We want a delivery robot for restaurants: three open trays, a touch screen with a friendly face, and it drives itself from the kitchen to the table and back. We'll sell it through catering-equipment dealers to small and mid-sized restaurants that can't find enough runners. Plan on about 3,000 a year. It's a mid-priced product: the owner has to weigh it against a part-time wage, so watch the cost, but it stands among guests and must look finished.

Each tray carries 10 kg and has to take a 400 × 320 mm serving tray with dishes up to 180 mm tall. Keep the robot under 550 mm wide and 1.55 m high, let it turn round in a 750 mm aisle, and stay under 50 kg so that two people can lift it. It should do at least 1 m/s, climb a 1:12 wheelchair ramp fully loaded and cross 3 mm floor strips. The floors are tile, often just mopped. It needs 10 hours on a charge, and charges at a dock (we'll design that to suit) or from a hand charger.

People will lean on it. 200 N down on a tray's front edge, or a 100 N shove at the top from behind or from the side, mustn't break anything, and a 25 N press on the screen mustn't tip it. Soup will get spilled, and none of it may reach the electronics. It has to notice chair legs and table tops ahead of it. The stop button must work even when the software has hung. Dealers' technicians must be able to change the battery with the robot standing up.

---

## What the numbers ask for

I allow 39 kg for the robot. With 30 kg of food it weighs 69 kg, or 677 N. The drive is sized for pulling away on the ramp at 0.5 m/s²: 69 × (9.81 × 0.083 + 0.5) = 91 N, plus about 10 N of rolling drag. On two 150 mm wheels that is 101 × 0.075 / 2 = 3.8 N m each.

The structural cases are the hand on the tray's edge and the shove at the top. The aisle rules out steered wheels that need an arc, so two driven wheels stand at mid-length and the robot turns on the spot.

## Main choices

| Question | Taken | Rejected, and why |
|---|---|---|
| What carries the trays | An arch with an upright on each side | A single rear mast: 200 N at the front edge, about 0.5 m away, puts 100 N m into one joint |
| What presses the tyres down | Rockers loaded by the robot's weight | Sprung wheels: springs set for the 300 N wanted when loaded leave 383 − 300 = 83 N on the casters when empty |
| Drive | Hub motors | Geared motors inboard: only 50 mm lies between rocker (y = 128) and battery cover (y = 77.5) at axle height |

## Grip that grows with the load

Each rocker pivots 76 mm ahead of the axle. It carries the drive wheel behind the pivot and a front caster ahead of it. With the caster trailing, its roller also touches 76 mm from the pivot, so tyre and roller share the pivot's load equally. The 2.5 kg motor and a light damper add about 40 N to each tyre. The tyres then carry about 190 N empty and 300 N loaded. The four casters carry the rest.

The rocker swings 6° each way, which moves the tyre 76 × sin 6° = 8 mm about its pivot. The damper's stroke ends the travel.

The hub motors give 5 N m rated and 9 peak against the 3.8 needed. At 917°/s they drive at 1.2 m/s. They have no gears and no friction brake.

## Carrying plates between two uprights

The uprights are 50 × 15 × 2 mm box tube. They lean back 7.5°, so the head stands over the rear and the front half of the top tray stays open from above.

- **Shove from behind.** 100 N at z = 1,322 gives 109 N m at the upper foot bolts, shared by two tubes. With the bolt holes taken out, that is about 26 MPa.
- **Shove from the side.** With each tube taken as a free cantilever, 50 N × 1.09 m gives about 75 MPa at the same holes. With the tops held square by the crossbeam, 0.876 m up, the tubes take the head's share as push and pull, and half of 50 N × 0.876 m reaches the deck's 3 mm flange: 22 N m over about 150 mm, or 100 MPa.
- **Head bracket.** 100 N × 209 mm on a 60 × 5 section gives 84 MPa.
- **Hand on the top tray.** 200 N acts 336 mm ahead of the middle of the tray supports. Two dowels 38 mm apart in each support take 880 N each, or 59 MPa of bearing in 3 mm aluminium. The tray's own rims see about 110 MPa.

The uprights are bolted and dowelled to the deck's flanges, which are 72 mm deep and span from post to post. Four posts stand on the chassis.

## Seeing legs and table tops

A laser scanner looks out through a 16 mm slot at z = 160. It finds chair legs but passes under tables, which the trays and head would hit. So two depth cameras share a window in the base: one looks 15° down at the floor, the other 40° up.

## Stopping, power and spills

The stop button's first contact feeds the drive relays. Its second disables the controllers' command of the bridges, which then short the motor windings without any software. The 25.2 V, 24 Ah battery lies on the chassis floor, as low as it can.

No sensor looks for obstacles behind. So a rubber contact strip, 260 mm wide and 15 mm thick, crosses the base at each end, and through the power board it acts like the stop button, again without any software. The controller holds reversing to 0.04 m/s, since shorted windings hardly brake a slow wheel. On the level the 10 N of rolling drag alone then stops the loaded robot in 0.04² × 69 / (2 × 10) = 5.5 mm, within the strip's 8 mm of give; whether the drag is that high is to be tested. Over its own width the strip feels feet and chair legs, but no table top, so the robot reverses only into its dock or over the way it has just come, and never on a ramp. Ahead, at 1.2 m/s, the strip can only end a push. The sides stay bare, since a wider stance needs the width. The rear strip ends 20 mm below the charge contacts, so the dock reaches them over it.

A kerb under the top cover rises 7.5 mm above the ledge round the deck. Openings at the uprights, outside the kerb, drain into the wheel bays. The depth cameras' window has no pane yet, and soup can run in there to the cameras and the deck. It must get a sealed one before release.

Head supply and data run up inside the left upright, the depth cameras' cables inside the right one. They end at plugs in the neck, where the closed head is connected.

## Materials and processes at 3,000 a year

| Pieces | Material | Process | What it asks of the shape |
|---|---|---|---|
| Chassis, deck, crossbeam, head bracket | Steel S235, 3 and 5 mm | Laser, brake, zinc | Few straight bends, reliefs at flange ends |
| Small brackets, side rails, battery cover | Galvanised steel DX51D | Laser, brake | No coating afterwards |
| Uprights | Steel S235 tube | Bent, drilled in a jig | All bends in one plane |
| Pin brackets (12,000 a year) | Steel S235, 4 mm | Stamped | One U shape for four places |
| Tray supports (18,000 a year) | Aluminium 5052, 3 mm | Stamped | One shape for all trays |
| Rockers | Aluminium 6061-T6 | Forged, milled | 3° draft, stock on the bosses |
| Trays | Aluminium 5052, 3 mm | Laser, brake, powder coat | Rims stop at the round corners |
| Mats | Silicone | Pressed | A lip hangs over the trays' bare corners |
| Base shells, top cover | ABS | Moulded | Walls lean in by 3° or more |
| Arch, head and neck covers | PC-ABS | Moulded | Seams placed for straight pulls |
| Posts, pins | Free-cutting and stainless steel | Turned | Round bar |

Motors, casters, dampers, battery, sensors, contact strips, display and computer are bought.

## Building it and changing the battery

The chassis gets its rockers, casters, power board and rear panel first, then posts and deck. Uprights and crossbeam follow, the cables are drawn through, and the covers go on. The head is closed on the bench and plugged in at the neck. Trays come last.

To change the battery, the lower tray with its supports, the top cover, the front shell and the scanner come off. The front shell is first drawn a little forward, and its contact strip unplugged at the shelf. The battery cover's four screws are reached through holes in the deck. Pack and cover lift 58 mm and slide out over the front shelf.

## Check against the brief

| Target | Verdict |
|---|---|
| 10 kg a tray; 400 × 320 mm; dishes 180 mm | Room met: the smallest tray is 458 × 387 inside its rims, with 199 mm clear under the lowest studs. Load to be tested |
| Under 550 wide, 1.55 m high | Met: 476 mm and about 1.37 m |
| Turn in 750 mm | Met: the tray corners sweep 616 mm |
| Under 50 kg | Met by estimate: 39 kg |
| 1 m/s | Met: 1.2 m/s |
| 1:12 ramp, mopped tile | Torque met. Pulling away at 0.5 m/s² needs friction of at least 101 / 300 = 0.34, so on wet tile it must start gently; to be tested |
| 3 mm strips | To be tested; reversing over one needs friction of about 0.43 by estimate |
| 10 hours | 25.2 × 24 / 52 W = 11.6 h; the average draw is to be tested |
| Dock and hand charger | Met: contacts and socket on the rear panel |
| 200 N and 100 N | Shove missed: the robot tips, and the fall may break it. Pieces worked out above stay under 120 MPa. The chassis at the rear posts' feet may reach 200 MPa locally, against 235; to be tested |
| 25 N on the screen | By estimate the front casters lift at about 30 N, empty, casters swung inward; to be tested |
| Spills; legs and table tops; stop with hung software | Spills missed until the cameras' window has its pane. The rest is provided for; all to be tested |
| Battery changed standing | Met, but it is a long job |
| 3,000 a year, middle price | Processes suit the volume; not costed, so the price isn't shown. Parts, tooling and assembly must be costed before release |

Weak spots that must change:

- A 100 N shove breaks nothing by these sums, but it tips the robot. Well before that, about 25 N from behind at the screen's height lifts the empty robot's rear casters, and the body nods forward until the dampers stop it at 6°. The 200 N hand on the top tray's edge does the same. Ballast, a wider stance and a lower head must keep it standing: within 550 mm the tyres' outer edges reach about 0.24 m from the middle, so even at 49 kg the top must stay below 481 × 0.24 / 100 = 1.15 m. Whether three trays and a head fit under that has to be worked out first, and if they don't, the buyer must say which limit gives way. The damper strokes can shrink against the nod only as far as the ramp's foot allows.
- The stop button sits only 112 mm above the floor. That keeps its wiring inside the base but makes it awkward to reach. It must move up to the top of the arch beside the neck, within standing reach, where a press goes downward and doesn't tip the robot. The cap must be raised there, as it leaves 17 mm above the crossbeam for a button 24 mm deep; room for its leads in the left upright has to be checked.
- Without a brake the stopped robot creeps on a ramp, so it must be parked on the level. Each hub motor needs a power-off brake that holds twice the ramp's 79 × 9.81 × 0.083 × 0.075 / 2 = 2.4 N m with the ballast, which adds cost. Room for it beside the rocker has to be checked, and held open the two may draw 25.2 × 24 / 10 − 52 = 8.5 W at most, or the 10 hours are lost.
- The contact strips leave (468 − 260) / 2 = 104 mm of the base bare at each corner, where a foot or chair leg isn't felt. They must run on round the corners until they are as wide as the robot. The corners then sweep about 627 mm, still within the 750 mm aisle.
- The depth cameras' window lets soup in. It must get a sealed pane.

None of these changes is in the model that follows. All of them hold up its release, since a fall, hot soup or a robot that rolls on could hurt a guest.

design.py (build123d, millimetres) builds the pieces and their assembly, and ends with product, the parts list, where each made piece names the folder of its shop programs. Its other words: bodies: what moves as one, the first standing still; joins: how the copies of a body hold; joints: a tree, each at 0 in the pose drawn; holds_by: the pair that keeps a setting, or hand, or load; stops: copies that meet at the end of a range; loops: pins that close a linkage; rolls: how it runs on the floor; springs: their two ends; cables: drawn only; order: each copy with the way it comes from, and how far; show: about six seconds of the product at work; along: threaded on before the wire is fixed; carries: the load of its use; yearly: how many are made in a year; spec: the ratings, loads, sizes and flows of such a product; drives: what moves each axis; tools: tool points with their payload. Part 1 of 4:

FILE: design.py
"""Restaurant delivery robot: three trays in a leaning arch on a two-wheel base, with a touch screen in an eared head.
x is forward, y the robot's left, z up; the origin lies on the floor between the drive wheels."""

import math
from functools import cache

from build123d import *


# ---------------------------------------------------------------- sizes: skin
WALL, SHELL_WALL, GAP = 2.5, 3, 0.2
END_GAP = 0.8  # at the ends of the long skins, for shrinkage and warmth
SIDES = (1, -1)  # left, right
CLEAR = {2: 2.4, 3: 3.4, 4: 4.5, 5: 5.5, 6: 6.6}  # clearance holes
CLINCH = {4: (5.4, 7.9, 2), 5: (6.4, 8.7, 2), 6: (8.7, 11, 4)}  # self-clinching nuts: hole, body, height
STANDOFF_D = 4.2
PILOT = {2.2: 1.8, 2.9: 2.3, 3.5: 2.8}  # for tapping screws in plastic
DOWEL_D, DOWEL_PRESS, DOWEL_PLAY = 5, 0.02, 0.07  # ISO 2338, in reamed holes
DOWEL_L, SHORT_DOWEL_L, DOWEL_A = 22, 10, 19  # the long ones go through both walls of an upright

# Base
BASE_X, BASE_Y, BASE_R, BASE_CROWN, BASE_TAPER = 251, 234, 90, 1100, 3  # half sizes at the lower rim
BROW_X = 245  # the front above the scanner slot stands further back
SKIRT_Z, DECK_Z, LEDGE_W = 25, 255, 30
KERB_Z, KERB_T = 268, 2  # round the ledge, under the top cover: keeps spills off the deck
LEDGE_Z = DECK_Z + SHELL_WALL
RIM_Z = LEDGE_Z + WALL
SLOT_X, SLOT_Z, SLOT_H = 164, 160, 16
HOOD_X, HOOD_BACK, HOOD_Y, HOOD_TAPER = 230, 196, 58, 10
EYE_W, EYE_H, EYE_Z = 62, 22, 278
EYE_LENSES = ((219.5, 283.5, -15), (218, 271.5, 40))  # x, z, rise: one depth camera watches the floor, the other all that trays and head could meet
DEPTH_CAMERA, EYE_SCREW_U, EYE_THREAD = (60, 12, 14), (3.5, 9.5), 4.5  # two M2 in each end, measured from its back
COVER_Z, COVER_INSET, COVER_TAPER, COVER_R = 298, 7, 20, 14
COVER_NOTCH_L, COVER_RELIEF = 101, (9, 4.5)  # round each upright; to pass its dowels
BAND_Z, BAND_KNEE_Z, BAND_HEEL_X, FOOT_Z = 167, 239, -6, 389
LIGHT_Y, LIGHT_H = 120, 8  # the light bar at the rear
LIGHT_LENS, LIGHT_RIB, LIGHT_FLOOR = (-1, 2), (11, 13), 1.5  # from the shell's face inward: its lens, and the rib that carries the LED strip
STRIP_W, STRIP_T, LED, LED_PITCH, LED_COUNT = 5, 0.4, (3.5, 2.8, 0.8), 10, 23
PANEL_X, PANEL_Y, PANEL_Z, PANEL_H, PANEL_EAR, PANEL_T = -236, 50, 96, 84, 72, 3.5  # at the rear
STOP_AT, POWER_AT, JACK_AT, BEACON_AT = (0, 112), (-34, 122), (34, 120), (-26, 90)
MAIN_AT, MAIN_SWITCH = (-18, 66), (28, 13, 28)  # the pack's isolator, and its body behind the panel
CONTACT_AT, CONTACT_W, CONTACT_H, CONTACT_PITCH = (26, 78), 36, 7, 10  # the dock's contacts
BUMPER_T, BUMPER_Y, BUMPER_Z, BUMPER_LEAD = 15, 130, (29, 49), (46, 39)  # a contact strip at each end, below the dock's contacts; y and z of its lead
LEDGE_SCREW_INSET, LEDGE_SCREW_Y, CORNER_SCREW = 17, 110, (165, 202)
COVER_SCREWS = [(x, y) for x in (130, -130) for y in (120, -120)]
COVER_RIB_PITCH, COVER_RIB_L, COVER_RIB_H = 70, 330, 4
GUSSET_X, GUSSET_Y, GUSSET_H = (70, 125), (75, 135), 42

# Arch
LEAN, ARCH_X, ARCH_W = 7.5, 29, 95
ARCH_Z, ARCH_TOP_Y, SHOULDER_Z = 1128, 126, 1068
ARCH_Y, NARROW_Y = 238, 222.5  # outer face beside the trays, and above the upper jog
LOW_JOG, HIGH_JOG, SEAM_Z = (391, 407), (922, 954), 961  # skins and cap part at the seam, to suit their moulds
INNER_Y, INNER_NARROW_Y = 217, 200
INNER_LOW_JOG, INNER_HIGH_JOG, INNER_SEAM_Z = (401, 437), (901, 937), 952
BEAM_Z, BELLY_Z, BELLY_Y = 1058, 1048, (75, 105)
SKIN_SCREW_A, SKIN_SCREW_Z = 36, (480, 680, 865)
SKIN_WINDOWS = ((44, 13), (43.6, 10.4), (44, 13))  # behind the tray supports: the middle one places the skin, the others let it grow
SKIN_OVAL, SKIN_OVAL_Z = (26, 8, 1), 843  # a recess in the black skin, above the top tray
CAP_SCREWS = [(-16, 46), (-16, -46)]  # fore and aft, across
BEAM_SCREW_Y, BEAM_SCREW_Z = 140, 1099
CAP_WINDOW_X, CAP_WINDOW_Y, CAP_SPRUE = (-159, -79), 33, (-31, -37.5)

# Trays: underside height, middle
TRAY_T, TRAY_R, TRAY_RIM, TRAY_LIP = 3, 62, 16, 11
LOW_TRAY, HIGH_TRAY = (164, 196.5), (176, 213.5)  # half length of the side rims, half width
TRAY_LEVELS = [(324, 0), (537, 19), (794, 19)]
MAT_T, MAT_RIB, MAT_PITCH = 1.5, 0.45, 8

# Head, about the middle of the screen: x to the robot's left, y up the screen, z out of it
HEAD_AT, HEAD_TILT = (-24, 0, 1196), 16
HEAD_W, HEAD_LOW, HEAD_HIGH, HEAD_R, HEAD_D, HEAD_SEAM, HEAD_DRAFT = 192, -139, 166, 42, 62, -33, 1.5  # the shells part through the ears' middle
EAR_ROOT, EAR_TIP, EAR_FACE = (66, 131, 27.5), (77, 171, 20), 14  # centre and radius; the flat front, ahead of the seam
EAR_BLEND = (50, 145, 22), (75, 169, 18)  # the ears' inner flanks slope down to the crown
CROWN_W, CROWN_LOW, CROWN_HIGH, CROWN_FRONT, CROWN_BACK = 104, 140, 172, -14, -84
CROWN_TIP, CROWN_LEG, CROWN_FLAT, CROWN_R = (88, 128, -54), 20, 48, 7  # its shoulders follow the neck's, and run out into the head's back
OVAL_V, OVAL_L, OVAL_W = 52, 72, 38
GRILLE_RINGS, GRILLE_SLOT, GRILLE_SPOKE, GRILLE_SPOKE_TURN = (4, 8.5, 13), 2.4, 2, 50
BEZEL_W, BEZEL_LOW, BEZEL_HIGH, BEZEL_R, BEZEL_T = 172, -128, 155, 32, 1.5
SCREEN_W, SCREEN_H, LENS_V = 136, 217, 128
DISPLAY, DISPLAY_PLAY, DISPLAY_LEDGE = (143, 229, 4.5), 0.5, 8  # it lies in a pocket of the head's front, on a ledge all round
FRONT_CAMERA = (16, 14, 6)
MIC_COUNT, MIC_PITCH, MIC_GROOVE = 6, 12, (68, 4.5, 0.8)
HEAD_SCREWS = [(x, v) for x in (80, -80) for v in (-100, 104)]
PAD_W, PAD_V, PAD_H, PAD_BACK = 68, 62, 88, -78
PAD_SCREWS = [(x, PAD_V + v) for x in (22, -22) for v in (-27, 19)]
HEAD_BOARD, HEAD_BOARD_V, HEAD_BOARD_U = (124, 130), -23, -50
FAN, FAN_V, FAN_U, FAN_INLET, FAN_HOLES = (40, 40, 10), -112, -45, 28, 35  # draws through slots in the back, where the beam hides them
VENT_W, VENT_PITCH, VENT_L = 3, 5, (16, 23, 25, 23, 16)

# Neck: height, x of the rear face, half width at the rear corner
NECK_ROWS = [(1128.3, -163, 61), (1146, -163, 61), (1222, -181, 61), (1234, -189, 64), (1310, -206, 64)]
NECK_TOP, NECK_SPLAY, NECK_CHAMFER = 1303, 4, 22
NECK_SCREW_Y, NECK_SCREW_Z, NECK_SLOT = 48, 1166, (16, 3)  # a screw in each rear corner, a slot between them
NECK_TAB_X, NECK_TAB_Y, NECK_TAB_Z, NECK_HEEL_X = -145, 55, (1144, 1154, 1186), -155.5  # the bracket's knee, the foot of its wings, its top
NECK_PLUG, NECK_PLUG_Y = (12, 8, 24), {"supply": 21, "bus": 7, "floor": -7, "upward": -21}  # in-line plugs, at which the head comes off
CAMERA_PLUG, CAMERA_SOCKET = (8, 4, 16), 4  # under the ceiling camera
SKYLIGHT_X, SKYLIGHT_Y, CEILING_CAMERA_X = -193, 34, -172

# ---------------------------------------------------------------- sizes: inside
PLATE_T, FLOOR_Z, SHELF_Z, RISER_X, FLOOR_Y = 3, 33, 85, 110, 196
WHEEL_BAY_X, WHEEL_BAY_Y = 80, 163  # beyond it the floor runs on to the posts, and spreads the pivots' load along the risers
POST_D, POST_THREAD, POST_HOLE = 16, 15, 19
POSTS = [(x, y) for x in (134, -134) for y in (186, -186)]
WHEEL_D, WHEEL_W, AXLE_D, AXLE_FLATS, AXLE_BORE, AXLE_COLLAR = 150, 45, 15, 12, 7.5, 5
DAMPER_FORCE, DAMPER_RATE = 12, 0.6  # N at ride height, N/mm: light, since the robot's weight presses the tyres down through the rockers
ARM_Y, ARM_W, ARM_H, PIVOT_X, PIVOT_Z, TAIL_X, SWING = 143, 30, 24, 76, 68, -58, 6  # the tyre goes 13 above or below the casters' plane
ARM_BEAM, ARM_NECK, ARM_NOSE_Z, ARM_SEAT_L, ARM_PAD = 18, (52, 90), 106, 44, (62, 14, 2.5)  # where its neck starts and ends; pad: length, height, stock
FORGE_DRAFT, FORGE_R, FORGE_FILLET, FORGE_STOCK = 3, 2, 2.5, 1
CLAMP_L, CLAMP_T, CLAMP_SCREW_X = 50, 8, 14
PIN_D, PIN_PLAY, PIN_HEAD, PIN_L, PIN_LEAD = 10, 0.04, (14, 2), 44, 0.8
BUSH_D, BUSH_PRESS, BUSH_LEAD = 12, 0.06, 0.5
CLIP_GROOVE = (8, 1.05)  # for an E-clip DIN 6799 size 8
FORK_T, FORK_W, FORK_L, FORK_EYE_R, FORK_SCREW_X, FORK_DOWEL_Y, FORK_LEAD = 4, 32.6, 32, 11, 7.5, 8, 0.5
CASTER_X, CASTER_D, CASTER_TRAIL, CASTER_PLATE, CASTER_HOLES = 174, 63, 22, 58, 44
CASTERS = [(way * CASTER_X, side * ARM_Y) for way in SIDES for side in SIDES]  # the front two on the rockers, the rear two on the chassis
CASTER_WINDOW = (72, 66, 8)  # in the front shelf, for each rocker's pad
BUMPER_PLUG, BUMPER_NOTCH, BUMPER_NOTCH_X = (185, 104, SHELF_Z + 6), (40, 12, 4), 242  # on the front shelf, beside the pack's way out; the notch lets the lead up
PACK, BOX_T, BOX_FOOT_Y, BOX_L, BOX_LIP = (164, 150, 85), 1.5, 97, 140, (64, 20)
BOX_SCREWS = [(i * 44, j * 88) for i in SIDES for j in SIDES]
PACK_PLAY, PACK_SOCKET, PACK_PAD, PACK_PAD_Y = 1, (-52, 68, 8), (130, 16, 3), 52  # socket in its front: y, height, depth
PACK_LIFT = 58  # with the front shell and the scanner off, cover and pack are lifted so far and drawn out forward
RAIL_Y, RAIL_L, RAIL_W, RAIL_H, RAIL_SCREW = 227, 210, 11.5, 30, (130, 210)
BRACKET_T, SCANNER_X, SCANNER_WALL_X = 2, 205, 175
SCANNER_FOOT = [(153, y) for y in (32, -32)]
SCANNER_SCREWS, LINER_SCREW_Y = [(y, 128) for y in (20, -20)], 36
EYE_FOOT, EYE_CHEEK = [(174, y) for y in (18, -18)], (165, 196, 219, 270, 292)  # cheek: x of its rear, shoulder and front, z of its rear and top
PANEL_SCREWS = [(y, z) for y in (63, -63) for z in (108, 127)]
DECK_FLANGE_X, DECK_FLANGE_Z, FOOT_BOLT_Z = (42, 152), (183, 232), (198, 232)  # each flange is deepest at its upright, and tapers to beyond the posts
DECK_RELIEF, DRIVER_HOLE = 5, 10
DECK_HOLES, DECK_HOLE_D = [(-95, 0), (95, 0)], 30  # cable ways
INLET_Z, INLET_D = sum(FOOT_BOLT_Z) / 2, 18  # where the cables enter each upright, well above the tyre
TUBE_A, TUBE_B, TUBE_T, TUBE_R, TUBE_JOG, BOLT_A = 50, 15, 2, 45, 25, 14
TUBE_Z, TUBE_JOG_Z, TUBE_SHOULDER_Z, TUBE_TOP_Z, TUBE_END_Y = 184, (392, 910), 1055, 1098, 56
TUBE_NEAR_Y, TUBE_FAR_Y = 210.5, 227.5
CROSSBEAM_Y, CROSSBEAM_A, CROSSBEAM_H, CROSS_BOLT_Y = 122, 44, 18, (72, 108)
MAST_T, MAST_Y, MAST_FOOT, MAST_SHELF_Z, MAST_CABLE_A, MAST_CABLE_D = 5, 30, (-35, 16), 1274, -14, 24
MAST_SCREWS = [(a, y) for a in (7, -25) for y in (22, -22)]
SUPPORT_T, SUPPORT_L, SUPPORT_W, SUPPORT_H, SUPPORT_BOLT_Z, SUPPORT_STUD_Y = 3, 180, 32, 26, 17, 22
SUPPORT_STUDS, SUPPORT_SLOT, SUPPORT_NUT_X, SUPPORT_BOLT_X, SUPPORT_PLAY = (38, 72), 7.5, 55, 9, 0.1
RIVET_NUT, RIVET_THREAD = (7, 10, 3), (6.5, 13)  # hole, collar, collar height; where its thread starts and ends
FLOATING_NUT, COUNTERSINK = (7.4, 9.1, 3.3), 6.8  # hole, body, height; for the lower tray's ISO 10642 M3
BOARD_T, BOARD_EDGE, BOARD_R, BOARD_HOLE = 1.6, 5, 3, 3.2
POWER_BOARD, DRIVE_BOARD, MOTION_BOARD = (78, 200), (140, 68), (100, 80)
POWER_BOARD_X, DRIVE_BOARD_Y = -159, 36
# Sockets on the boards: reference, kind, x, y, turn. On one board, only sockets with the same pins are of one kind
SOCKETS = {
    "power": [("J1", "XT60", 28, -32, 90), ("J2", "XT30", 28, 62, 0), ("J3", "XT30", 28, 78, 0), ("J4", "XH4", 20, -92, 0), ("J5", "XH14", -8, -92, 0),
              ("J6", "XH5", -32, 30, 90), ("J7", "XH2", -32, 12, 90), ("J8", "VH2", -30, 52, 90), ("J9", "XH3", -32, 74, 90), ("J10", "PH2", 33, -52, 90),
              ("J11", "PH3", -32, -40, 90), ("J12", "PH3", 0, 88, 0)],
    "drive": [("J1", "XT30", -60, 17, 90), ("J2", "MR30", 61, 14, 90), ("J3", "XH9", 32, -28, 0), ("J4", "XH5", -42, -28, 0)],
    "motion": [("J1", "XH14", -44, 0, 90), ("J2", "XH5", -26, 34, 0), ("J3", "XH5", -26, -34, 0), ("J4", "XH4", 44, 0, 90), ("J5", "XH3", 0, 34, 0),
               ("J6", "XH2", 6, -34, 0), ("J7", "PH3", -9, -34, 0)],
    "head": [("J1", "VH2", 8, 57, 0), ("J2", "XH3", -8, 58, 0), ("J3", "GH5", -55, -4, 90), ("J4", "GH5", 55, -20, 270), ("J5", "GH5", 55, -4, 270), ("J6", "GH5", -55, -36, 90),
             ("J7", "XH2", 56, 42, 90), ("J8", "XH2", -56, 42, 90), ("J9", "FFC30", 26.5, -59, 0), ("J10", "PH3", -36, -58, 0), ("J11", "GH5", -55, -20, 90)],
}
XH_POLES, PH_POLES = (2, 3, 4, 5, 9, 14), (2, 3)
PLUGS = {"XT60": (16, 8.3, 24), "XT30": (10.2, 5.2, 17), "MR30": (12, 5, 17), "VH2": (7.9, 8.5, 16), "FFC30": (20, 6, 2), "GH5": (9.5, 4.3, 7.3),  # mated: length, width, height
         **{f"XH{n}": (2.5 * n + 2.4, 5.8, 10) for n in XH_POLES}, **{f"PH{n}": (2 * n + 1.9, 4.5, 8) for n in PH_POLES}}
POWER_PINS = {"XT60": (2, 7.2, 4.5), "XT30": (2, 5, 1.8), "MR30": (3, 3.5, 1.8), "VH2": (2, 3.96, 1.7)}  # count, pitch, hole
MODULE, MODULE_AT, SPEAKER = (70, 50, 14), (0, -20), (36, 36, 14)  # the speakers leave the ends of the ovals open, as air outlets


# ---------------------------------------------------------------- sizes that follow from these
def sin(degrees):
    return math.sin(math.radians(degrees))


def cos(degrees):
    return math.cos(math.radians(degrees))


def tan(degrees):
    return math.tan(math.radians(degrees))


def arch_x(z, a=0.0):
    """x of the arch at height z, a ahead of its middle plane."""
    return ARCH_X - z * tan(LEAN) + a / cos(LEAN)


def along(z):
    """Length up the arch's middle plane to height z."""
    return z / cos(LEAN)


def base_y(z):
    return BASE_Y - (z - SKIRT_Z) * tan(BASE_TAPER)


def end_x(y, z, inset=0.0, length=BASE_X):
    """x of the base's crowned end."""
    return length - BASE_CROWN + math.sqrt((BASE_CROWN - inset - BASE_Y + base_y(z)) ** 2 - y * y)


def board_holes(size):
    """One in each corner; a long board has two more at its middle."""
    return [(i * (size[0] / 2 - BOARD_EDGE), j * (size[1] / 2 - BOARD_EDGE)) for i in SIDES for j in ((1, 0, -1) if size[1] > 150 else SIDES)]


def ledge_screws(way):
    """Screw places on the ledge of the front (1) or rear (-1) shell."""
    end = end_x(LEDGE_SCREW_Y, LEDGE_Z, LEDGE_SCREW_INSET, BROW_X if way > 0 else BASE_X)
    return [(way * x, side * y) for x, y in (CORNER_SCREW, (round(end), LEDGE_SCREW_Y)) for side in SIDES]


ARCH = Plane((ARCH_X, 0, 0), x_dir=(cos(LEAN), 0, sin(LEAN)), z_dir=(-sin(LEAN), 0, cos(LEAN)))  # x fore and aft, z up the uprights
HEAD = Plane(HEAD_AT, x_dir=(0, 1, 0), z_dir=(cos(HEAD_TILT), 0, sin(HEAD_TILT)))
EYES = [Plane((x, 0, z), x_dir=(0, 1, 0), z_dir=(cos(rise), 0, sin(rise))).offset(-DEPTH_CAMERA[2]) for x, z, rise in EYE_LENSES]  # the backs of the depth cameras
CROSS_S = along(TUBE_TOP_Z) + TUBE_B / 2 + PLATE_T  # the crossbeam's top, up the arch
LIGHT_Z = BAND_Z - GAP - LIGHT_H / 2
FOOT_Y = base_y(RIM_Z) + GAP + SHELL_WALL  # the band's outer face at its top edge
FOOT_DRAFT = 0.6
AXLE_Z = WHEEL_D / 2
FORK_H = PIVOT_Z - FLOOR_Z
DAMPER_Z = DECK_Z - PLATE_T - FORK_H
STROKE = (PIVOT_X - TAIL_X) * sin(SWING)
BOX_TOP = FLOOR_Z + PACK[2] + PACK_PAD[2] - 1 + BOX_T
TUBE_FACE = [y - TUBE_B / 2 for y in (TUBE_NEAR_Y, TUBE_FAR_Y, TUBE_FAR_Y)]  # the tube's inner face at each tray
LOW_SCREWS = [arch_x(TRAY_LEVELS[0][0] - SUPPORT_BOLT_Z) + k * SUPPORT_NUT_X for k in SIDES]
HIGH_STUDS = [round(arch_x(TRAY_LEVELS[1][0] - SUPPORT_BOLT_Z), 1) - TRAY_LEVELS[1][1] + x for x in (SUPPORT_STUDS[0], -SUPPORT_STUDS[1])]
BOTTOM = (Align.CENTER, Align.CENTER, Align.MIN)
TOP = (Align.CENTER, Align.CENTER, Align.MAX)


def support_holes(z, x):
    """x and z of the two screws or dowels that hold a tray's support."""
    return [(arch_x(z - SUPPORT_BOLT_Z) + k * x, z - SUPPORT_BOLT_Z) for k in SIDES]


# ---------------------------------------------------------------- sketches and bodies that several pieces use
def facing(point, way, x_dir=None):
    return Plane(point, x_dir=x_dir, z_dir=way)


def outline(points):
    """A face through (x, y) or (x, y, corner radius)."""
    with BuildSketch() as sketch:
        Polygon(*[p[:2] for p in points], align=None)
        for p in points:
            if len(p) > 2 and p[2]:
                fillet(sketch.vertices().sort_by_distance((*p[:2], 0))[0], p[2])
    return sketch.face()


def beside(points, distance):
    """The line that runs at a distance to the left of (x, y, radius) points; the radii stay concentric."""
    spots = [Vector(p[:2]) for p in points]
    ways = [(b - a).normalized() for a, b in zip(spots, spots[1:])]
    moved = []
    for point, spot, before, after in zip(points, spots, [ways[0], *ways], [*ways, ways[-1]]):
        to = spot + Vector(-before.Y - after.Y, before.X + after.X) * (distance / (1 + before.dot(after)))
        moved.append((to.X, to.Y, point[2] - math.copysign(1, before.cross(after).Z) * distance if len(point) > 2 and point[2] else 0))
    return moved


def strip(points, thickness):
    """The section of a sheet or wall that lies to the left of the line."""
    return outline([*points, *beside(points, thickness)[::-1]])


def prism(plane, face, start, end):
    """A face of the plane, drawn along its normal from start to end."""
    return Solid.extrude(plane.offset(start) * face, plane.z_dir * (end - start))


def across(face, y0, y1):
    """A face in x and z, drawn across the robot."""
    return prism(Plane.XZ, face, -y1, -y0)


def lengthwise(face, x0=-300, x1=300):
    """A face in y and z, drawn along the robot."""
    return prism(Plane.YZ, face, x0, x1)


def block(x0, x1, y0, y1, z0, z1):
    return Solid.make_box(abs(x1 - x0), abs(y1 - y0), abs(z1 - z0), Plane((min(x0, x1), min(y0, y1), min(z0, z1))))


def peg(plane, diameter, length, angle=0.0):
    """A round boss or core pin that stands on the plane and narrows by its draft."""
    if not angle:
        return Solid.make_cylinder(diameter / 2, length, plane)
    return Solid.make_cone(diameter / 2, diameter / 2 - length * tan(angle), length, plane)


def rounded(width, height, radius, centre=(0, 0)):
    with BuildSketch() as sketch:
        with Locations(centre):
            if 2 * radius < min(width, height):
                RectangleRounded(width, height, radius)
            else:
                SlotOverall(max(width, height), min(width, height), rotation=90 * (height > width))
    return sketch.face()


def drafted(plane, face, height, angle, edge=0.0):
    """A face drawn up from the plane with draft, its far edge rounded."""
    with BuildPart() as body:
        extrude(plane * face, height, dir=plane.z_dir)
        draft(body.faces().sort_by(Axis(plane.origin, plane.z_dir))[1:-1], plane, angle)
        if edge:
            fillet(body.faces().sort_by(Axis(plane.origin, plane.z_dir))[-1].edges(), edge)
    return body.part.solid()


def base_plan(z, inset=0.0, front=BASE_X):
    """The base's outline at height z: straight sides, crowned ends, round corners."""
    d = inset + BASE_Y - base_y(z)
    corner_y = BASE_Y - BASE_R
    swing = math.degrees(math.asin(corner_y / (BASE_CROWN - BASE_R)))
    with BuildSketch() as sketch:
        with BuildLine():
            ends = []
            for way, length in ((1, front), (-1, BASE_X)):
                corner_x = length - BASE_CROWN + (BASE_CROWN - BASE_R) * cos(swing)
                arc = lambda angle, side: (way * (corner_x + (BASE_R - d) * cos(angle)), side * (corner_y + (BASE_R - d) * sin(angle)))
                ThreePointArc(arc(swing, 1), (way * (length - d), 0), arc(swing, -1))
                for side in SIDES:
                    ThreePointArc(arc(swing, side), arc(45, side), arc(90, side))
                ends.append([arc(90, side) for side in SIDES])
            for a, b in zip(*ends):
                Line(a, b)
        make_face()
    return sketch.face()


@cache
def hull(z0, z1, inset=0.0, front=BASE_X):
    """The base's tapering body between two heights."""
    return drafted(Plane.XY.offset(z0), base_plan(z0, inset, front), z1 - z0, BASE_TAPER)


def front_hull(z0, z1, inset=0.0):
    """The same with the step at the scanner slot."""
    return hull(z0, SLOT_Z, inset).fuse(hull(SLOT_Z, z1, inset, BROW_X))


def hood(inset=0.0, below=0.0, above=0.0):
    """The depth cameras' hood on the front shell."""
    d, back = inset - below * tan(HOOD_TAPER), 150
    face = rounded(HOOD_X - back - 2 * d, 2 * (HOOD_Y - d), 18 - d, ((HOOD_X + back) / 2, 0))
    return drafted(Plane.XY.offset(RIM_Z - below), face, COVER_Z + above - inset - RIM_Z + below, HOOD_TAPER, 0 if above else 7 - inset)


def hood_front():
    """All that lies ahead of the hood's rear edge, which has draft."""
    return across(outline([(HOOD_BACK + (z - RIM_Z) * tan(FOOT_DRAFT), z) for z in (COVER_Z + 5, DECK_Z)] + [(300, DECK_Z), (300, COVER_Z + 5)]), -99, 99)


def scanner_slot(reach=300):
    rise = (reach - SLOT_X) * tan(0.6)
    return across(outline([(SLOT_X, SLOT_Z - SLOT_H / 2), (reach, SLOT_Z - SLOT_H / 2 - rise), (reach, SLOT_Z + SLOT_H / 2 + rise), (SLOT_X, SLOT_Z + SLOT_H / 2)]), -245, 245)


def eye_window(reach=236):
    return drafted(facing((reach, 0, EYE_Z), (-1, 0, 0), (0, 1, 0)), rounded(EYE_W + (grown := 2 * (reach - 228) * tan(1)), EYE_H + grown, 99), reach - 216, 1)


def rear_openings(reach=260):
    """For the panel and the light bar."""
    grown = 2 * (reach - 245) * tan(1) + 2 * GAP
    return [drafted(facing((-reach, 0, z), (1, 0, 0), (0, 1, 0)), rounded(w + grown, h + grown, r + grown / 2), reach - 225, 1)
            for z, w, h, r in ((PANEL_Z, 2 * PANEL_Y + 0.6, PANEL_H + 0.6, 8), (LIGHT_Z, 2 * LIGHT_Y, LIGHT_H, 1))]


def bumper_hole(way):
    """For the lead of the front (1) or rear (-1) contact strip, which covers it."""
    y, z = BUMPER_LEAD
    return peg(facing((way * 260, way * y, z), (-way, 0, 0)), 5, 25, 1)


def leaning(half_low, half_high, z0, z1):
    """The slab that the arch lies in, with its half widths at two heights."""
    return across(outline([(arch_x(z0, -half_low), z0), (arch_x(z0, half_low), z0), (arch_x(z1, half_high), z1), (arch_x(z1, -half_high), z1)]), -300, 300)


def foot_y(z):
    return FOOT_Y - (z - RIM_Z) * tan(FOOT_DRAFT)


# ---------------------------------------------------------------- base covers
def gussets(way, top, front=BASE_X):
    """Ribs that tie the ledge of the front (1) or rear (-1) shell to its wall."""
    low = top - GUSSET_H
    with BuildPart() as ribs:
        for x, y, length, width in [(x, 200, 2, 60) for x in GUSSET_X] + [(225, y, 60, 2) for y in GUSSET_Y]:
            for side in SIDES:
                add(drafted(facing((way * x, -side * y, top + 1), (0, 0, -1), (1, 0, 0)), rounded(length, width, 0.9), GUSSET_H, 0.5))
        add(hull(low - 1, top + 1, 1, front), mode=Mode.INTERSECT)
        add(drafted(Plane.XY.offset(low), base_plan(low, SHELL_WALL - 0.6, front), GUSSET_H + 2, BASE_TAPER + 8), mode=Mode.SUBTRACT)
    return ribs.part


def kerb(front=BASE_X):
    """The body whose rim stands up round the ledge's inner edge."""
    return hull(DECK_Z + 1, KERB_Z, LEDGE_W - KERB_T, front)


def make_front_shell():
    with BuildPart() as shell:
        add(front_hull(SKIRT_Z, RIM_Z))
        add(kerb(BROW_X))
        add(hood(0, 1).intersect(hood_front()))
        add(front_hull(SKIRT_Z - 1, RIM_Z - SHELL_WALL, SHELL_WALL), mode=Mode.SUBTRACT)
        add(gussets(1, RIM_Z - SHELL_WALL, BROW_X))
        add(hull(DECK_Z, KERB_Z, LEDGE_W, BROW_X), mode=Mode.SUBTRACT)
        add(hood(SHELL_WALL, 4), mode=Mode.SUBTRACT)
        split(bisect_by=Plane.YZ.offset(GAP / 2))
        add(tube_notches(), mode=Mode.SUBTRACT)
        add([scanner_slot(), eye_window(), bumper_hole(1)], mode=Mode.SUBTRACT)
        for x, y in ledge_screws(1):  # pads that stand on the deck
            add(peg(facing((x, y, LEDGE_Z), (0, 0, -1)), 9, LEDGE_Z - DECK_Z, 2))
            add(peg(facing((x, y, RIM_Z), (0, 0, -1)), CLEAR[4] + 0.3, RIM_Z - DECK_Z, 1), mode=Mode.SUBTRACT)
    return shell.part


def tube_notches():
    """Where the uprights pass the ledge, outside the kerb: what runs down an upright drains here into the wheel's bay."""
    inner, outer = TUBE_NEAR_Y - TUBE_B / 2 - 0.5, base_y(DECK_Z) - SHELL_WALL - 0.4
    return [block(arch_x(LEDGE_Z, -30), arch_x(LEDGE_Z, 30), side * inner, side * outer, DECK_Z - 1, RIM_Z + 1) for side in SIDES]


def make_rear_shell():
    with BuildPart() as shell:
        add(hull(SKIRT_Z, LEDGE_Z))
        add(kerb())
        add(hull(SKIRT_Z - 1, DECK_Z, SHELL_WALL), mode=Mode.SUBTRACT)
        add(gussets(-1, DECK_Z))
        add(hull(DECK_Z, KERB_Z, LEDGE_W), mode=Mode.SUBTRACT)
        split(bisect_by=Plane.YZ.offset(-GAP / 2), keep=Keep.BOTTOM)
        add([*tube_notches(), *rear_openings(), bumper_hole(-1)], mode=Mode.SUBTRACT)
        with Locations(*[(x, y, LEDGE_Z) for x, y in ledge_screws(-1)]):
            Hole(CLEAR[4] / 2, SHELL_WALL)
    return shell.part


def band_side(low=BAND_Z):
    """The band from the side: the heel, the knee and the foot that runs up into the upright."""
    half = lambda z: ARCH_W / 2 + (FOOT_Z - z) * tan(FOOT_DRAFT)
    knee = (arch_x(BAND_KNEE_Z, half(BAND_KNEE_Z)), BAND_KNEE_Z, 14)
    under = [(-300, BAND_Z), (BAND_HEEL_X, BAND_Z, 14), knee] if low == BAND_Z else [(-300, low), (arch_x(low, half(low)), low)]
    return outline([*under, (arch_x(FOOT_Z, ARCH_W / 2), FOOT_Z), (arch_x(FOOT_Z, -ARCH_W / 2), FOOT_Z), (arch_x(RIM_Z, -half(RIM_Z)), RIM_Z, 9), (-300, RIM_Z)])


def band_body(inset=0.0, low=BAND_Z - 1):
    feet = outline([(side * (foot_y(z) - inset), z) for side, z in ((1, RIM_Z), (1, FOOT_Z + 1), (-1, FOOT_Z + 1), (-1, RIM_Z))])
    return hull(low, RIM_Z, inset - GAP - SHELL_WALL).fuse(lengthwise(feet, -100, 100))


def make_band():
    with BuildPart() as band:
        add(band_body())
        add(band_body(SHELL_WALL, BAND_Z - 2).cut(block(-300, arch_x(RIM_Z, -ARCH_W / 2) - 14, -300, 300, LEDGE_Z, RIM_Z)), mode=Mode.SUBTRACT)
        add(hull(DECK_Z, RIM_Z, LEDGE_W - KERB_T - 2 * GAP), mode=Mode.SUBTRACT)
        add(across(band_side(), -300, 300), mode=Mode.INTERSECT)
        for x, y in ledge_screws(-1):
            add(peg(facing((x, y, LEDGE_Z + WALL / 2), ARCH.z_dir).offset(-2), CLEAR[4] + 0.3, 4), mode=Mode.SUBTRACT)
    return band.part


def make_light_bar():
    """A trough, open upward inside the shell. Its outer wall is the lens; the LED strip sticks on its inner wall and shines across at the lens."""
    low = LIGHT_Z - LIGHT_H / 2
    floor = low + LIGHT_FLOOR
    behind = lambda z, inset: drafted(Plane.XY.offset(z), base_plan(z, inset), LIGHT_H, -1)
    ends = lambda z, wall, angle: drafted(Plane.XY.offset(z), rounded(80, 2 * (LIGHT_Y - wall) - 1, 1, (-BASE_X, 0)), LIGHT_H, angle)
    with BuildPart() as trough:
        add(behind(floor, LIGHT_LENS[1]))
        add(hull(floor, floor + LIGHT_H, LIGHT_RIB[0]), mode=Mode.SUBTRACT)
        add(ends(floor, WALL, -1), mode=Mode.INTERSECT)
    with BuildPart() as bar:
        add(hull(low, low + LIGHT_H, LIGHT_LENS[0]))
        add(behind(low, LIGHT_RIB[1]), mode=Mode.SUBTRACT)
        add(ends(low, 0, 3), mode=Mode.INTERSECT)
        add(trough.part, mode=Mode.SUBTRACT)
    return bar.part


def dome(inset=0.0, below=0.0):
    z = RIM_Z + GAP
    return drafted(Plane.XY.offset(z - below), base_plan(z, COVER_INSET + inset / cos(COVER_TAPER) - below * tan(COVER_TAPER), BROW_X), COVER_Z - inset - z + below, COVER_TAPER, COVER_R - inset)


def cover_wells(wall=0.0):
    return [peg(facing((x, y, COVER_Z - 1 if wall else COVER_Z + 1), (0, 0, -1)), 11 + 2 * wall, COVER_Z - DECK_Z + (-1 if wall else 1 - WALL), 1.5) for x, y in COVER_SCREWS]


def make_top_cover():
    with BuildPart() as cover:
        add(dome())
        add(dome(WALL, 1), mode=Mode.SUBTRACT)
        add(hood(-0.4, 1, 2).intersect(block(HOOD_BACK - 0.4, 300, -99, 99, 0, 400)), mode=Mode.SUBTRACT)
        edge = INNER_NARROW_Y - END_GAP
        for side in SIDES:  # notches that lie close round the uprights, outside the kerb
            add(drafted(Plane.XY.offset(RIM_Z), rounded(COVER_NOTCH_L, 40, 1.5, (arch_x((RIM_Z + COVER_Z) / 2 - 1), side * (edge + 19.3))), 40, 1), mode=Mode.SUBTRACT)
            for k in SIDES:
                add(drafted(Plane.XY.offset(COVER_Z - 8), rounded(COVER_RELIEF[0], 2 * COVER_RELIEF[1] + 2, 2, (arch_x(COVER_Z - 2) + k * DOWEL_A, side * (edge + 1))), 10, 1), mode=Mode.SUBTRACT)
        for k in (-1.5, -0.5, 0.5, 1.5):  # ribs
            for size, centre in (((1.5, COVER_RIB_L), (k * COVER_RIB_PITCH, 0)), ((COVER_RIB_L, 1.5), (0, k * COVER_RIB_PITCH))):
                add(drafted(facing((*centre, COVER_Z - WALL), (0, 0, -1), (1, 0, 0)), rounded(*size, 0.7), COVER_RIB_H, 1))
        add(cover_wells(2))
        add(cover_wells(), mode=Mode.SUBTRACT)
        with Locations(*[(x, y, DECK_Z + WALL) for x, y in COVER_SCREWS]):
            Hole(CLEAR[4] / 2, WALL)
    return cover.part


def liner_body(inset=0.0, reach=260):
    """The funnel behind the scanner slot."""
    half = lambda x: SLOT_H / 2 + 3 - inset + (x - SLOT_X) * tan(1)
    x0, x1 = SLOT_X - 4 + inset, SCANNER_WALL_X + inset
    plan = outline([(x0, -230), (reach, -230), (reach, 230), (x0, 230), (x1, 48), (x1, -48)])
    return across(outline([(140, SLOT_Z - half(140)), (reach, SLOT_Z - half(reach)), (reach, SLOT_Z + half(reach)), (140, SLOT_Z + half(140))]), -240, 240).intersect(prism(Plane.XY, plan, 100, 200)).solid()


def make_slot_liner():
    with BuildPart() as liner:
        add(liner_body())
        add(liner_body(2, 270), mode=Mode.SUBTRACT)
        add(prism(Plane.XY, base_plan(SLOT_Z + 15, SHELL_WALL + 0.5, BROW_X), 100, 200), mode=Mode.INTERSECT)
        add(prism(Plane.XY, outline([(SCANNER_X - 27, -26, 20), (260, -29), (260, 29), (SCANNER_X - 27, 26, 20)]), 140, SLOT_Z), mode=Mode.SUBTRACT)
        for side in SIDES:
            add(peg(facing((SCANNER_WALL_X + 1, side * LINER_SCREW_Y, SLOT_Z), (1, 0, 0)), 6.5, 9, 1))
            add(peg(facing((SCANNER_WALL_X, side * LINER_SCREW_Y, SLOT_Z), (1, 0, 0)), PILOT[2.9] + 0.1, 10, 0.5), mode=Mode.SUBTRACT)
    return liner.part


REAR = facing((PANEL_X, 0, 0), (-1, 0, 0), (0, -1, 0))  # the panel's face; its x is the robot's -y
CONTACTS = [(CONTACT_AT[0], CONTACT_AT[1] + k * CONTACT_PITCH / 2) for k in SIDES]
CONTACT_SCREW_Y, CONTACT_D, CONTACT_THREAD, CONTACT_HOLE = 11, 15, 7, 9  # they stand further back than the stop button
SLEEVE_D, SLEEVE_FLANGE, WASHER_T = 5, (8, 1), 0.5  # terminal, sleeve and contact are clamped metal on metal, under a wave washer
CONTACT_SCREWS = [(y + k * CONTACT_SCREW_Y, z) for y, z in CONTACTS for k in SIDES]


def make_rear_panel():
    with BuildPart() as panel:
        add(drafted(facing((PANEL_X, 0, PANEL_Z), (1, 0, 0), (0, 1, 0)), rounded(2 * PANEL_EAR, PANEL_H + 8, 6), PANEL_T, 1.5))
        add(drafted(REAR, rounded(2 * PANEL_Y, PANEL_H, 8, (0, PANEL_Z)), 9, 1))
        add(drafted(facing((PANEL_X - 9, 0, PANEL_Z), (1, 0, 0), (0, 1, 0)), rounded(2 * PANEL_Y - 3.6, PANEL_H - 3.6, 6.2), 9, 1), mode=Mode.SUBTRACT)
        holes = [(STOP_AT, 16.2), (POWER_AT, 12.2), (BEACON_AT, 12.2), (JACK_AT, 8.2), *[(p, CLEAR[4]) for p in PANEL_SCREWS], *[(p, SLEEVE_D + GAP) for p in CONTACT_SCREWS]]
        for (y, z), d in holes:
            add(peg(facing((PANEL_X, y, z), (1, 0, 0)), d, PANEL_T, -1), mode=Mode.SUBTRACT)
        add(drafted(facing((PANEL_X, *MAIN_AT), (1, 0, 0), (0, 1, 0)), rounded(MAIN_SWITCH[0] + GAP, MAIN_SWITCH[1] + GAP, GAP), PANEL_T, -1), mode=Mode.SUBTRACT)
    return panel.part


def make_charge_contact():
    with BuildPart() as contact:
        Box(CONTACT_W, CONTACT_H, CONTACT_D, align=BOTTOM)
        with GridLocations(2 * CONTACT_SCREW_Y, 0, 2, 1):
            Cylinder(1.5, CONTACT_THREAD, align=BOTTOM, mode=Mode.SUBTRACT)
            Cylinder(1.25, CONTACT_HOLE, align=BOTTOM, mode=Mode.SUBTRACT)
    return contact.part


# ---------------------------------------------------------------- arch covers
def outer_line():
    """The white skin's outer face, upward."""
    lap = foot_y(FOOT_Z - 5) + GAP + WALL
    return [(lap, FOOT_Z - 5), (lap, LOW_JOG[0], 3), (ARCH_Y, LOW_JOG[1], 10), (ARCH_Y, HIGH_JOG[0], 16), (NARROW_Y, HIGH_JOG[1], 12), (NARROW_Y, SEAM_Z + GAP - END_GAP)]


def inner_line():
    """The black skin's inner face, upward."""
    return [(INNER_NARROW_Y, RIM_Z + END_GAP), (INNER_NARROW_Y, INNER_LOW_JOG[0], 12), (INNER_Y, INNER_LOW_JOG[1], 12), (INNER_Y, INNER_HIGH_JOG[0], 12), (INNER_NARROW_Y, INNER_HIGH_JOG[1], 12), (INNER_NARROW_Y, INNER_SEAM_Z + GAP - END_GAP)]


def skin_screws():
    return [(arch_x(z, k * SKIN_SCREW_A), z) for z in SKIN_SCREW_Z for k in SIDES]


SKIN_SCREW_Y = INNER_Y + 3  # the floor of the screws' wells


def make_left_outer_skin():
    with BuildPart() as skin:
        add(lengthwise(strip(outer_line(), WALL)))
        add(leaning(ARCH_W / 2, ARCH_W / 2, 300, 1000), mode=Mode.INTERSECT)
        for x, z in skin_screws():  # bosses
            add(peg(facing((x, ARCH_Y - 1, z), (0, -1, 0)), 6, ARCH_Y - 1 - SKIN_SCREW_Y - 2, 1))
            add(peg(facing((x, SKIN_SCREW_Y + 2, z), (0, 1, 0)), PILOT[2.9], ARCH_Y - WALL - SKIN_SCREW_Y - 2, 0.5), mode=Mode.SUBTRACT)
        add(ARCH.to_local_coords(skin.part.solid()), mode=Mode.REPLACE)  # z runs up the upright
    return skin.part


def make_right_outer_skin():
    with BuildPart() as skin:
        mirror(make_left_outer_skin(), Plane.XZ)
    return skin.part


def channel_body(inset=0.0, past=0.0, out=240):
    """The black skin's body, open toward the white one."""
    line = beside(inner_line(), -inset)
    low, high = line[0][1] - past, line[-1][1] + past
    half = lambda y: ARCH_W / 2 - 1 - inset - (ARCH_Y - y) * tan(1.5)
    with BuildPart() as body:
        add(lengthwise(outline([(line[0][0], low), *line[1:-1], (line[-1][0], high), (out, high), (out, low)])))
        add(prism(ARCH, outline([(-half(190), 190), (half(190), 190), (half(out + 1), out + 1), (-half(out + 1), out + 1)]), 0, 1200), mode=Mode.INTERSECT)
    return body.part.solid()


def skin_wells(wall=0.0):
    return [peg(facing((x, INNER_Y + (1 if wall else -1), z), (0, 1, 0)), 6.6 + 2 * wall, 4, 3) for x, z in skin_screws()]


def skin_oval():
    return across(rounded(*SKIN_OVAL[:2], 99, (arch_x(SKIN_OVAL_Z), SKIN_OVAL_Z)), INNER_Y - 1, INNER_Y + SKIN_OVAL[2])


def make_left_inner_skin():
    under = beside(outer_line(), WALL + GAP)
    edge = [(foot_y(RIM_Z) - SHELL_WALL - GAP, RIM_Z), (foot_y(FOOT_Z) - SHELL_WALL - GAP, FOOT_Z + GAP), (*under[1][:2], 0), *under[2:]]
    with BuildPart() as skin:
        add(channel_body())
        add(channel_body(WALL, 1, 241), mode=Mode.SUBTRACT)
        add(lengthwise(outline([*edge, (190, SEAM_Z), (190, RIM_Z)])), mode=Mode.INTERSECT)
        add(skin_wells(2))
        add([*skin_wells(), skin_oval()], mode=Mode.SUBTRACT)
        for x, z in skin_screws():
            add(peg(facing((x, 190, z), (0, 1, 0)), 3.2, 40), mode=Mode.SUBTRACT)
        for (z, _), size in zip(TRAY_LEVELS, SKIN_WINDOWS):
            add(across(rounded(*size, 4, support_holes(z, 0)[0]), 190, 230), mode=Mode.SUBTRACT)
    return skin.part


def make_right_inner_skin():
    with BuildPart() as skin:
        mirror(make_left_inner_skin(), Plane.XZ)
    return skin.part


def cap_line(low=SEAM_Z + GAP):
    """The arch's outer face, from the left leg over the top."""
    leg = lambda z: NARROW_Y - (z - SEAM_Z) * tan(FOOT_DRAFT)
    left = [(leg(low), low, 0), (leg(SHOULDER_Z), SHOULDER_Z, 28), (ARCH_TOP_Y, ARCH_Z, 24)]
    return left + [(-y, z, r) for y, z, r in left[::-1]]


def on_arch(a, y, s):
    """A plane square to the uprights."""
    return facing(ARCH.from_local_coords((a, y, s)), ARCH.z_dir, ARCH.x_dir)


def down_arch(a, y, s):
    return facing(ARCH.from_local_coords((a, y, s)), -ARCH.z_dir, ARCH.x_dir)


def beam_screws():
    """a, y and s of the screws that draw the beam cover up to the cap."""
    return [(k * SKIN_SCREW_A, side * BEAM_SCREW_Y, along(BEAM_SCREW_Z) - k * SKIN_SCREW_A * tan(LEAN)) for k in SIDES for side in SIDES]


def cap_wells(wall=0.0):
    top = along(ARCH_Z) + 16 * tan(LEAN) + (-1.2 if wall else 2)
    return [peg(down_arch(a, y, top), 9.4 + 2 * wall, top - CROSS_S - (0 if wall else WALL), 1.5) for a, y in CAP_SCREWS]


CAP_SPRUE_S = along(ARCH_Z) + ARCH_W / 2 * tan(LEAN) + 0.2

def make_arch_cap():
    line = cap_line()
    with BuildPart() as cap:
        add(lengthwise(strip(line, WALL)))
        add(leaning(ARCH_W / 2, ARCH_W / 2 + 170 * tan(FOOT_DRAFT), SEAM_Z - 1, SEAM_Z + 169), mode=Mode.INTERSECT)
        middle, length = sum(CAP_WINDOW_X) / 2, CAP_WINDOW_X[1] - CAP_WINDOW_X[0]
        add(prism(facing((middle, 0, ARCH_Z), ARCH.z_dir, ARCH.x_dir), rounded(length, 2 * CAP_WINDOW_Y, 3), -12, 12), mode=Mode.SUBTRACT)
        add(cap_wells(2))
        add(cap_wells(), mode=Mode.SUBTRACT)
        for a, y in CAP_SCREWS:
            add(peg(on_arch(a, y, CROSS_S), CLEAR[4], WALL), mode=Mode.SUBTRACT)
        add(peg(down_arch(*CAP_SPRUE, CAP_SPRUE_S), 5.5, 3.5, -1))  # the sprue's pad, under the neck
        for a, y, s in beam_screws():  # bosses
            add(peg(on_arch(a, y, s + 2), 5.6, 30, -1).intersect(lengthwise(outline(beside(line, 1)))))
            add(peg(on_arch(a, y, s + 2), PILOT[2.9], 13, 0.5), mode=Mode.SUBTRACT)
    return cap.part


def beam_body(inset=0.0, past=0.0, top=ARCH_Z + 2):
    """The beam cover's body, open upward and outward."""
    low = INNER_SEAM_Z + GAP
    leg = lambda z: INNER_NARROW_Y - (z - low) * tan(FOOT_DRAFT)
    left = [(leg(low - past), low - past, 0), (leg(BEAM_Z), BEAM_Z, 30), (BELLY_Y[1], BEAM_Z, 30), (BELLY_Y[0], BELLY_Z, 30)]
    line = beside(left + [(-y, z, r) for y, z, r in left[::-1]], -inset)
    half = lambda z: ARCH_W / 2 - 1.6 - inset + (z - low) * tan(FOOT_DRAFT)
    return lengthwise(outline([*line, (-280, line[-1][1]), (-280, top), (280, top), (280, line[0][1])])).intersect(leaning(half(880), half(1200), 880, 1200)).solid()


def beam_wells(wall=0.0):
    return [peg(down_arch(a, y, s + wall), 6.2 + 2 * wall, along(BEAM_SCREW_Z - BEAM_Z) + (0.8 if wall else 2), -0.6) for a, y, s in beam_screws()]


def make_beam_cover():
    under = beside(cap_line(INNER_SEAM_Z - 1), WALL + GAP)
    with BuildPart() as cover:
        add(beam_body())
        add(beam_body(WALL, 1, ARCH_Z + 3), mode=Mode.SUBTRACT)
        add(lengthwise(outline(under)), mode=Mode.INTERSECT)
        add(beam_wells(2))
        add(beam_wells(), mode=Mode.SUBTRACT)
        for a, y, s in beam_screws():
            add(peg(on_arch(a, y, s), 3.2, 2), mode=Mode.SUBTRACT)
    return cover.part


# ---------------------------------------------------------------- trays
def tray_floor(size, grown=0.0):
    half_l, half_w = size
    return rounded(2 * (half_l + TRAY_R + grown), 2 * (half_w - 2 * TRAY_T + grown), TRAY_R + grown)


def tray_holes(size, xs):
    return [(x, side * (size[1] + 0.5 + SUPPORT_T - SUPPORT_STUD_Y)) for x in xs for side in SIDES]


def tray(size, xs, sunk=False):
    half_l, half_w = size
    end, end_half = half_l + TRAY_R + 2 * TRAY_T, half_w - 2 * TRAY_T - TRAY_R
    section = lambda half, height: strip([(-half, height), (-half, 0, 2 * TRAY_T), (half, 0, 2 * TRAY_T), (half, height)], TRAY_T)
    with BuildPart() as part:
        extrude(tray_floor(size), TRAY_T)
        add(lengthwise(section(half_w, TRAY_RIM), -half_l, half_l))
        add(across(section(end, TRAY_LIP), -end_half, end_half))
        for axis, height in ((Axis.Y, TRAY_RIM), (Axis.X, TRAY_LIP)):
            fillet(part.edges().filter_by(axis).filter_by(lambda e: e.length < TRAY_T + 0.1 and abs(e.center().Z - height) < 0.01), 3)
        with Locations(*[(x, y, TRAY_T) for x, y in tray_holes(size, xs)]):  # for countersunk screws or flush studs, under the mat
            if sunk:
                CounterSinkHole(CLEAR[3] / 2, COUNTERSINK / 2, counter_sink_angle=90)
            else:
                Hole(2)
    return part.part


def make_lower_tray():
    return tray(LOW_TRAY, LOW_SCREWS, sunk=True)


def make_upper_tray():
    return tray(HIGH_TRAY, HIGH_STUDS)


def mat(size):
    """Ribbed across, with a lip that hangs over each corner of the tray."""
    half_l, half_w = size
    lip, count = 2.5, int(2 * (half_l + TRAY_R - 6) / MAT_PITCH)
    with BuildSketch() as rib:
        with BuildLine():
            crest = ThreePointArc((-MAT_PITCH / 2 + 0.5, MAT_T), (0, MAT_T + MAT_RIB), (MAT_PITCH / 2 - 0.5, MAT_T))
            Line(crest @ 1, crest @ 0)
        make_face()
    with BuildPart() as ribs:
        with GridLocations(MAT_PITCH, 0, count, 1):
            add(across(rib.face(), -half_w, half_w))
        extrude(tray_floor(size, -5), 5, mode=Mode.INTERSECT)
    with BuildSketch() as corners:
        add(tray_floor(size, lip + GAP))
        Rectangle(2 * half_l + 12, 600, mode=Mode.SUBTRACT)
        Rectangle(600, 2 * (half_w - 2 * TRAY_T - TRAY_R) + 2, mode=Mode.SUBTRACT)
    with BuildPart() as part:
        extrude(corners.sketch, MAT_T)
        extrude(corners.sketch, -TRAY_T - 2)
        extrude(tray_floor(size, GAP), -10, mode=Mode.SUBTRACT)
        extrude(tray_floor(size), MAT_T)
        add(ribs.part)
    return part.part


def make_lower_mat():
    return mat(LOW_TRAY)


def make_upper_mat():
    return mat(HIGH_TRAY)


# ---------------------------------------------------------------- head and neck
def seam_plane(way):
    return facing((0, 0, HEAD_SEAM), (0, 0, way), (way, 0, 0))


def ear(side, inset, root, tip):
    (x0, y0, r0), (x1, y1, r1) = root, tip
    r0, r1, length = r0 - inset, r1 - inset, math.hypot(x1 - x0, y1 - y0)
    slope = math.degrees(math.asin((r0 - r1) / length))
    with BuildPart() as body:
        with BuildSketch(Plane.XZ):
            with BuildLine():
                flank = Line((r0 * cos(slope), r0 * sin(slope)), (r1 * cos(slope), length + r1 * sin(slope)))
                RadiusArc(flank @ 1, (0, length + r1), -r1)
                Polyline((0, length + r1), (0, -8), (r0 - 8, -8), flank @ 0)
            make_face()
        revolve(axis=Axis.Z)
    way = Vector(side * (x1 - x0), y1 - y0, 0)
    return facing((side * x0, y0, HEAD_SEAM), way, way.cross(Vector(0, 0, 1))) * body.part.solid()


def crown(way, inset):
    """The ridge between the ears; at the back it arches over the neck."""
    x, v, u = CROWN_TIP
    down = Vector(x - CROWN_W / 2, v - CROWN_HIGH).normalized()
    foot = Vector(x, v) + Vector(down.Y, -down.X) * CROWN_LEG
    knee = foot + down * ((CROWN_LOW - foot.Y) / down.Y)
    right = [(knee.X, knee.Y, 10), (foot.X, foot.Y, CROWN_LEG / 2 - 0.5), (x, v, CROWN_LEG / 2 - 0.5), (CROWN_W / 2, CROWN_HIGH, 20)]
    line = beside([(0, CROWN_LOW), *right, *[(-a, b, r) for a, b, r in right[::-1]], (0, CROWN_LOW)], inset)[1:-1]
    plane = seam_plane(way)
    if way > 0:
        return drafted(plane, outline(line), CROWN_FRONT - HEAD_SEAM - inset, HEAD_DRAFT, CROWN_R - inset)
    back = beside([(-x, u), (-CROWN_FLAT, CROWN_BACK, 30), (CROWN_FLAT, CROWN_BACK, 30), (x, u)], inset)
    with BuildPart() as ridge:
        add(drafted(plane, outline(line), HEAD_SEAM - CROWN_BACK + 1, HEAD_DRAFT))
        add(across(outline([*back, (x, 0), (-x, 0)]), 0, 200), mode=Mode.INTERSECT)
        top = ridge.faces().filter_by(lambda f: f.normal_at().Z < -0.5)
        fillet([edge for edge in top.edges() if sum(edge.is_same(other) for other in top.edges()) == 1], CROWN_R - inset)
    return ridge.part.solid()


@cache
def head_body(way, inset=0.0):
    """The front (1) or back (-1) half of the head, with ears and crown."""
    plane, front = seam_plane(way), way > 0
    face = lambda w, low, high, r: rounded(w - 2 * inset, high - low - 2 * inset, r - inset, (0, (low + high) / 2))
    depth = -HEAD_SEAM - (inset and inset + BEZEL_T) if front else HEAD_D + HEAD_SEAM - inset
    with BuildPart() as body:
        add(drafted(plane, face(HEAD_W, HEAD_LOW, HEAD_HIGH, HEAD_R), depth, HEAD_DRAFT, (7 if front else 12) - inset))
        add(crown(way, inset))
        for side in SIDES:
            for ends in ((EAR_ROOT, EAR_TIP), EAR_BLEND):
                half = ear(side, inset, *ends).split(plane)
                add(half.split(plane.offset(EAR_FACE - inset), Keep.BOTTOM) if front else half)
        if not front:  # the pad that the bracket holds
            add(drafted(plane, face(PAD_W, PAD_V - PAD_H / 2, PAD_V + PAD_H / 2, 10), HEAD_SEAM - PAD_BACK - inset, HEAD_DRAFT, 4 - inset))
    return body.part.solid()


def seam_openings():
    """Half of each lies in either shell: two speaker ovals, and the microphones' holes in their groove."""
    ovals = [prism(facing((0, OVAL_V, HEAD_SEAM), (side, 0, 0), (0, 1, 0)), rounded(OVAL_L, OVAL_W, 99), 85, 100) for side in SIDES]
    groove = across(rounded(*MIC_GROOVE[:2], 99, (0, HEAD_SEAM)), CROWN_HIGH - MIC_GROOVE[2], CROWN_HIGH + 1)
    return [*ovals, groove] + [peg(facing(((k - (MIC_COUNT - 1) / 2) * MIC_PITCH, CROWN_HIGH - 5, HEAD_SEAM), (0, 1, 0)), 2.5, 8) for k in range(MIC_COUNT)]


def bezel_face(grown=0.0):
    return rounded(BEZEL_W + 2 * grown, BEZEL_HIGH - BEZEL_LOW + 2 * grown, BEZEL_R + grown, (0, (BEZEL_HIGH + BEZEL_LOW) / 2))


def display_pocket(wall=0.0):
    """The display's room under the bezel; with a wall, the tub round it."""
    grown = DISPLAY_PLAY + wall
    return drafted(facing((0, 0, -BEZEL_T), (0, 0, -1), (1, 0, 0)), rounded(DISPLAY[0] + 2 * grown, DISPLAY[1] + 2 * grown, 2 + grown), DISPLAY[2] + wall, 1)


def make_head_front():
    with BuildPart() as shell:
        add(head_body(1))
        add(head_body(1, WALL), mode=Mode.SUBTRACT)
        extrude(bezel_face(GAP), -BEZEL_T, mode=Mode.SUBTRACT)
        add(display_pocket(WALL))
        add(display_pocket(), mode=Mode.SUBTRACT)
        extrude(rounded(DISPLAY[0] - 2 * DISPLAY_LEDGE, DISPLAY[1] - 2 * DISPLAY_LEDGE, 12), -10, mode=Mode.SUBTRACT)
        extrude(rounded(FRONT_CAMERA[0] + 1, FRONT_CAMERA[1] + 1, 2.5, (0, LENS_V)), -5, mode=Mode.SUBTRACT)
        add(seam_openings(), mode=Mode.SUBTRACT)
        for x, v in HEAD_SCREWS:  # bosses
            add(peg(facing((x, v, -3), (0, 0, -1)), 6.2, 15, 1))
            add(peg(facing((x, v, -18), (0, 0, 1)), PILOT[2.9], 14, 0.5), mode=Mode.SUBTRACT)
    return shell.part


def head_wells(wall=0.0):
    return [peg(facing((x, v, -20 + wall), (0, 0, -1)), 6.2 + 2 * wall, HEAD_D - 20 + (0.8 if wall else 1), -0.6) for x, v in HEAD_SCREWS]


FAN_SCREWS = [(k * FAN_HOLES / 2, FAN_V + k * FAN_HOLES / 2) for k in SIDES]
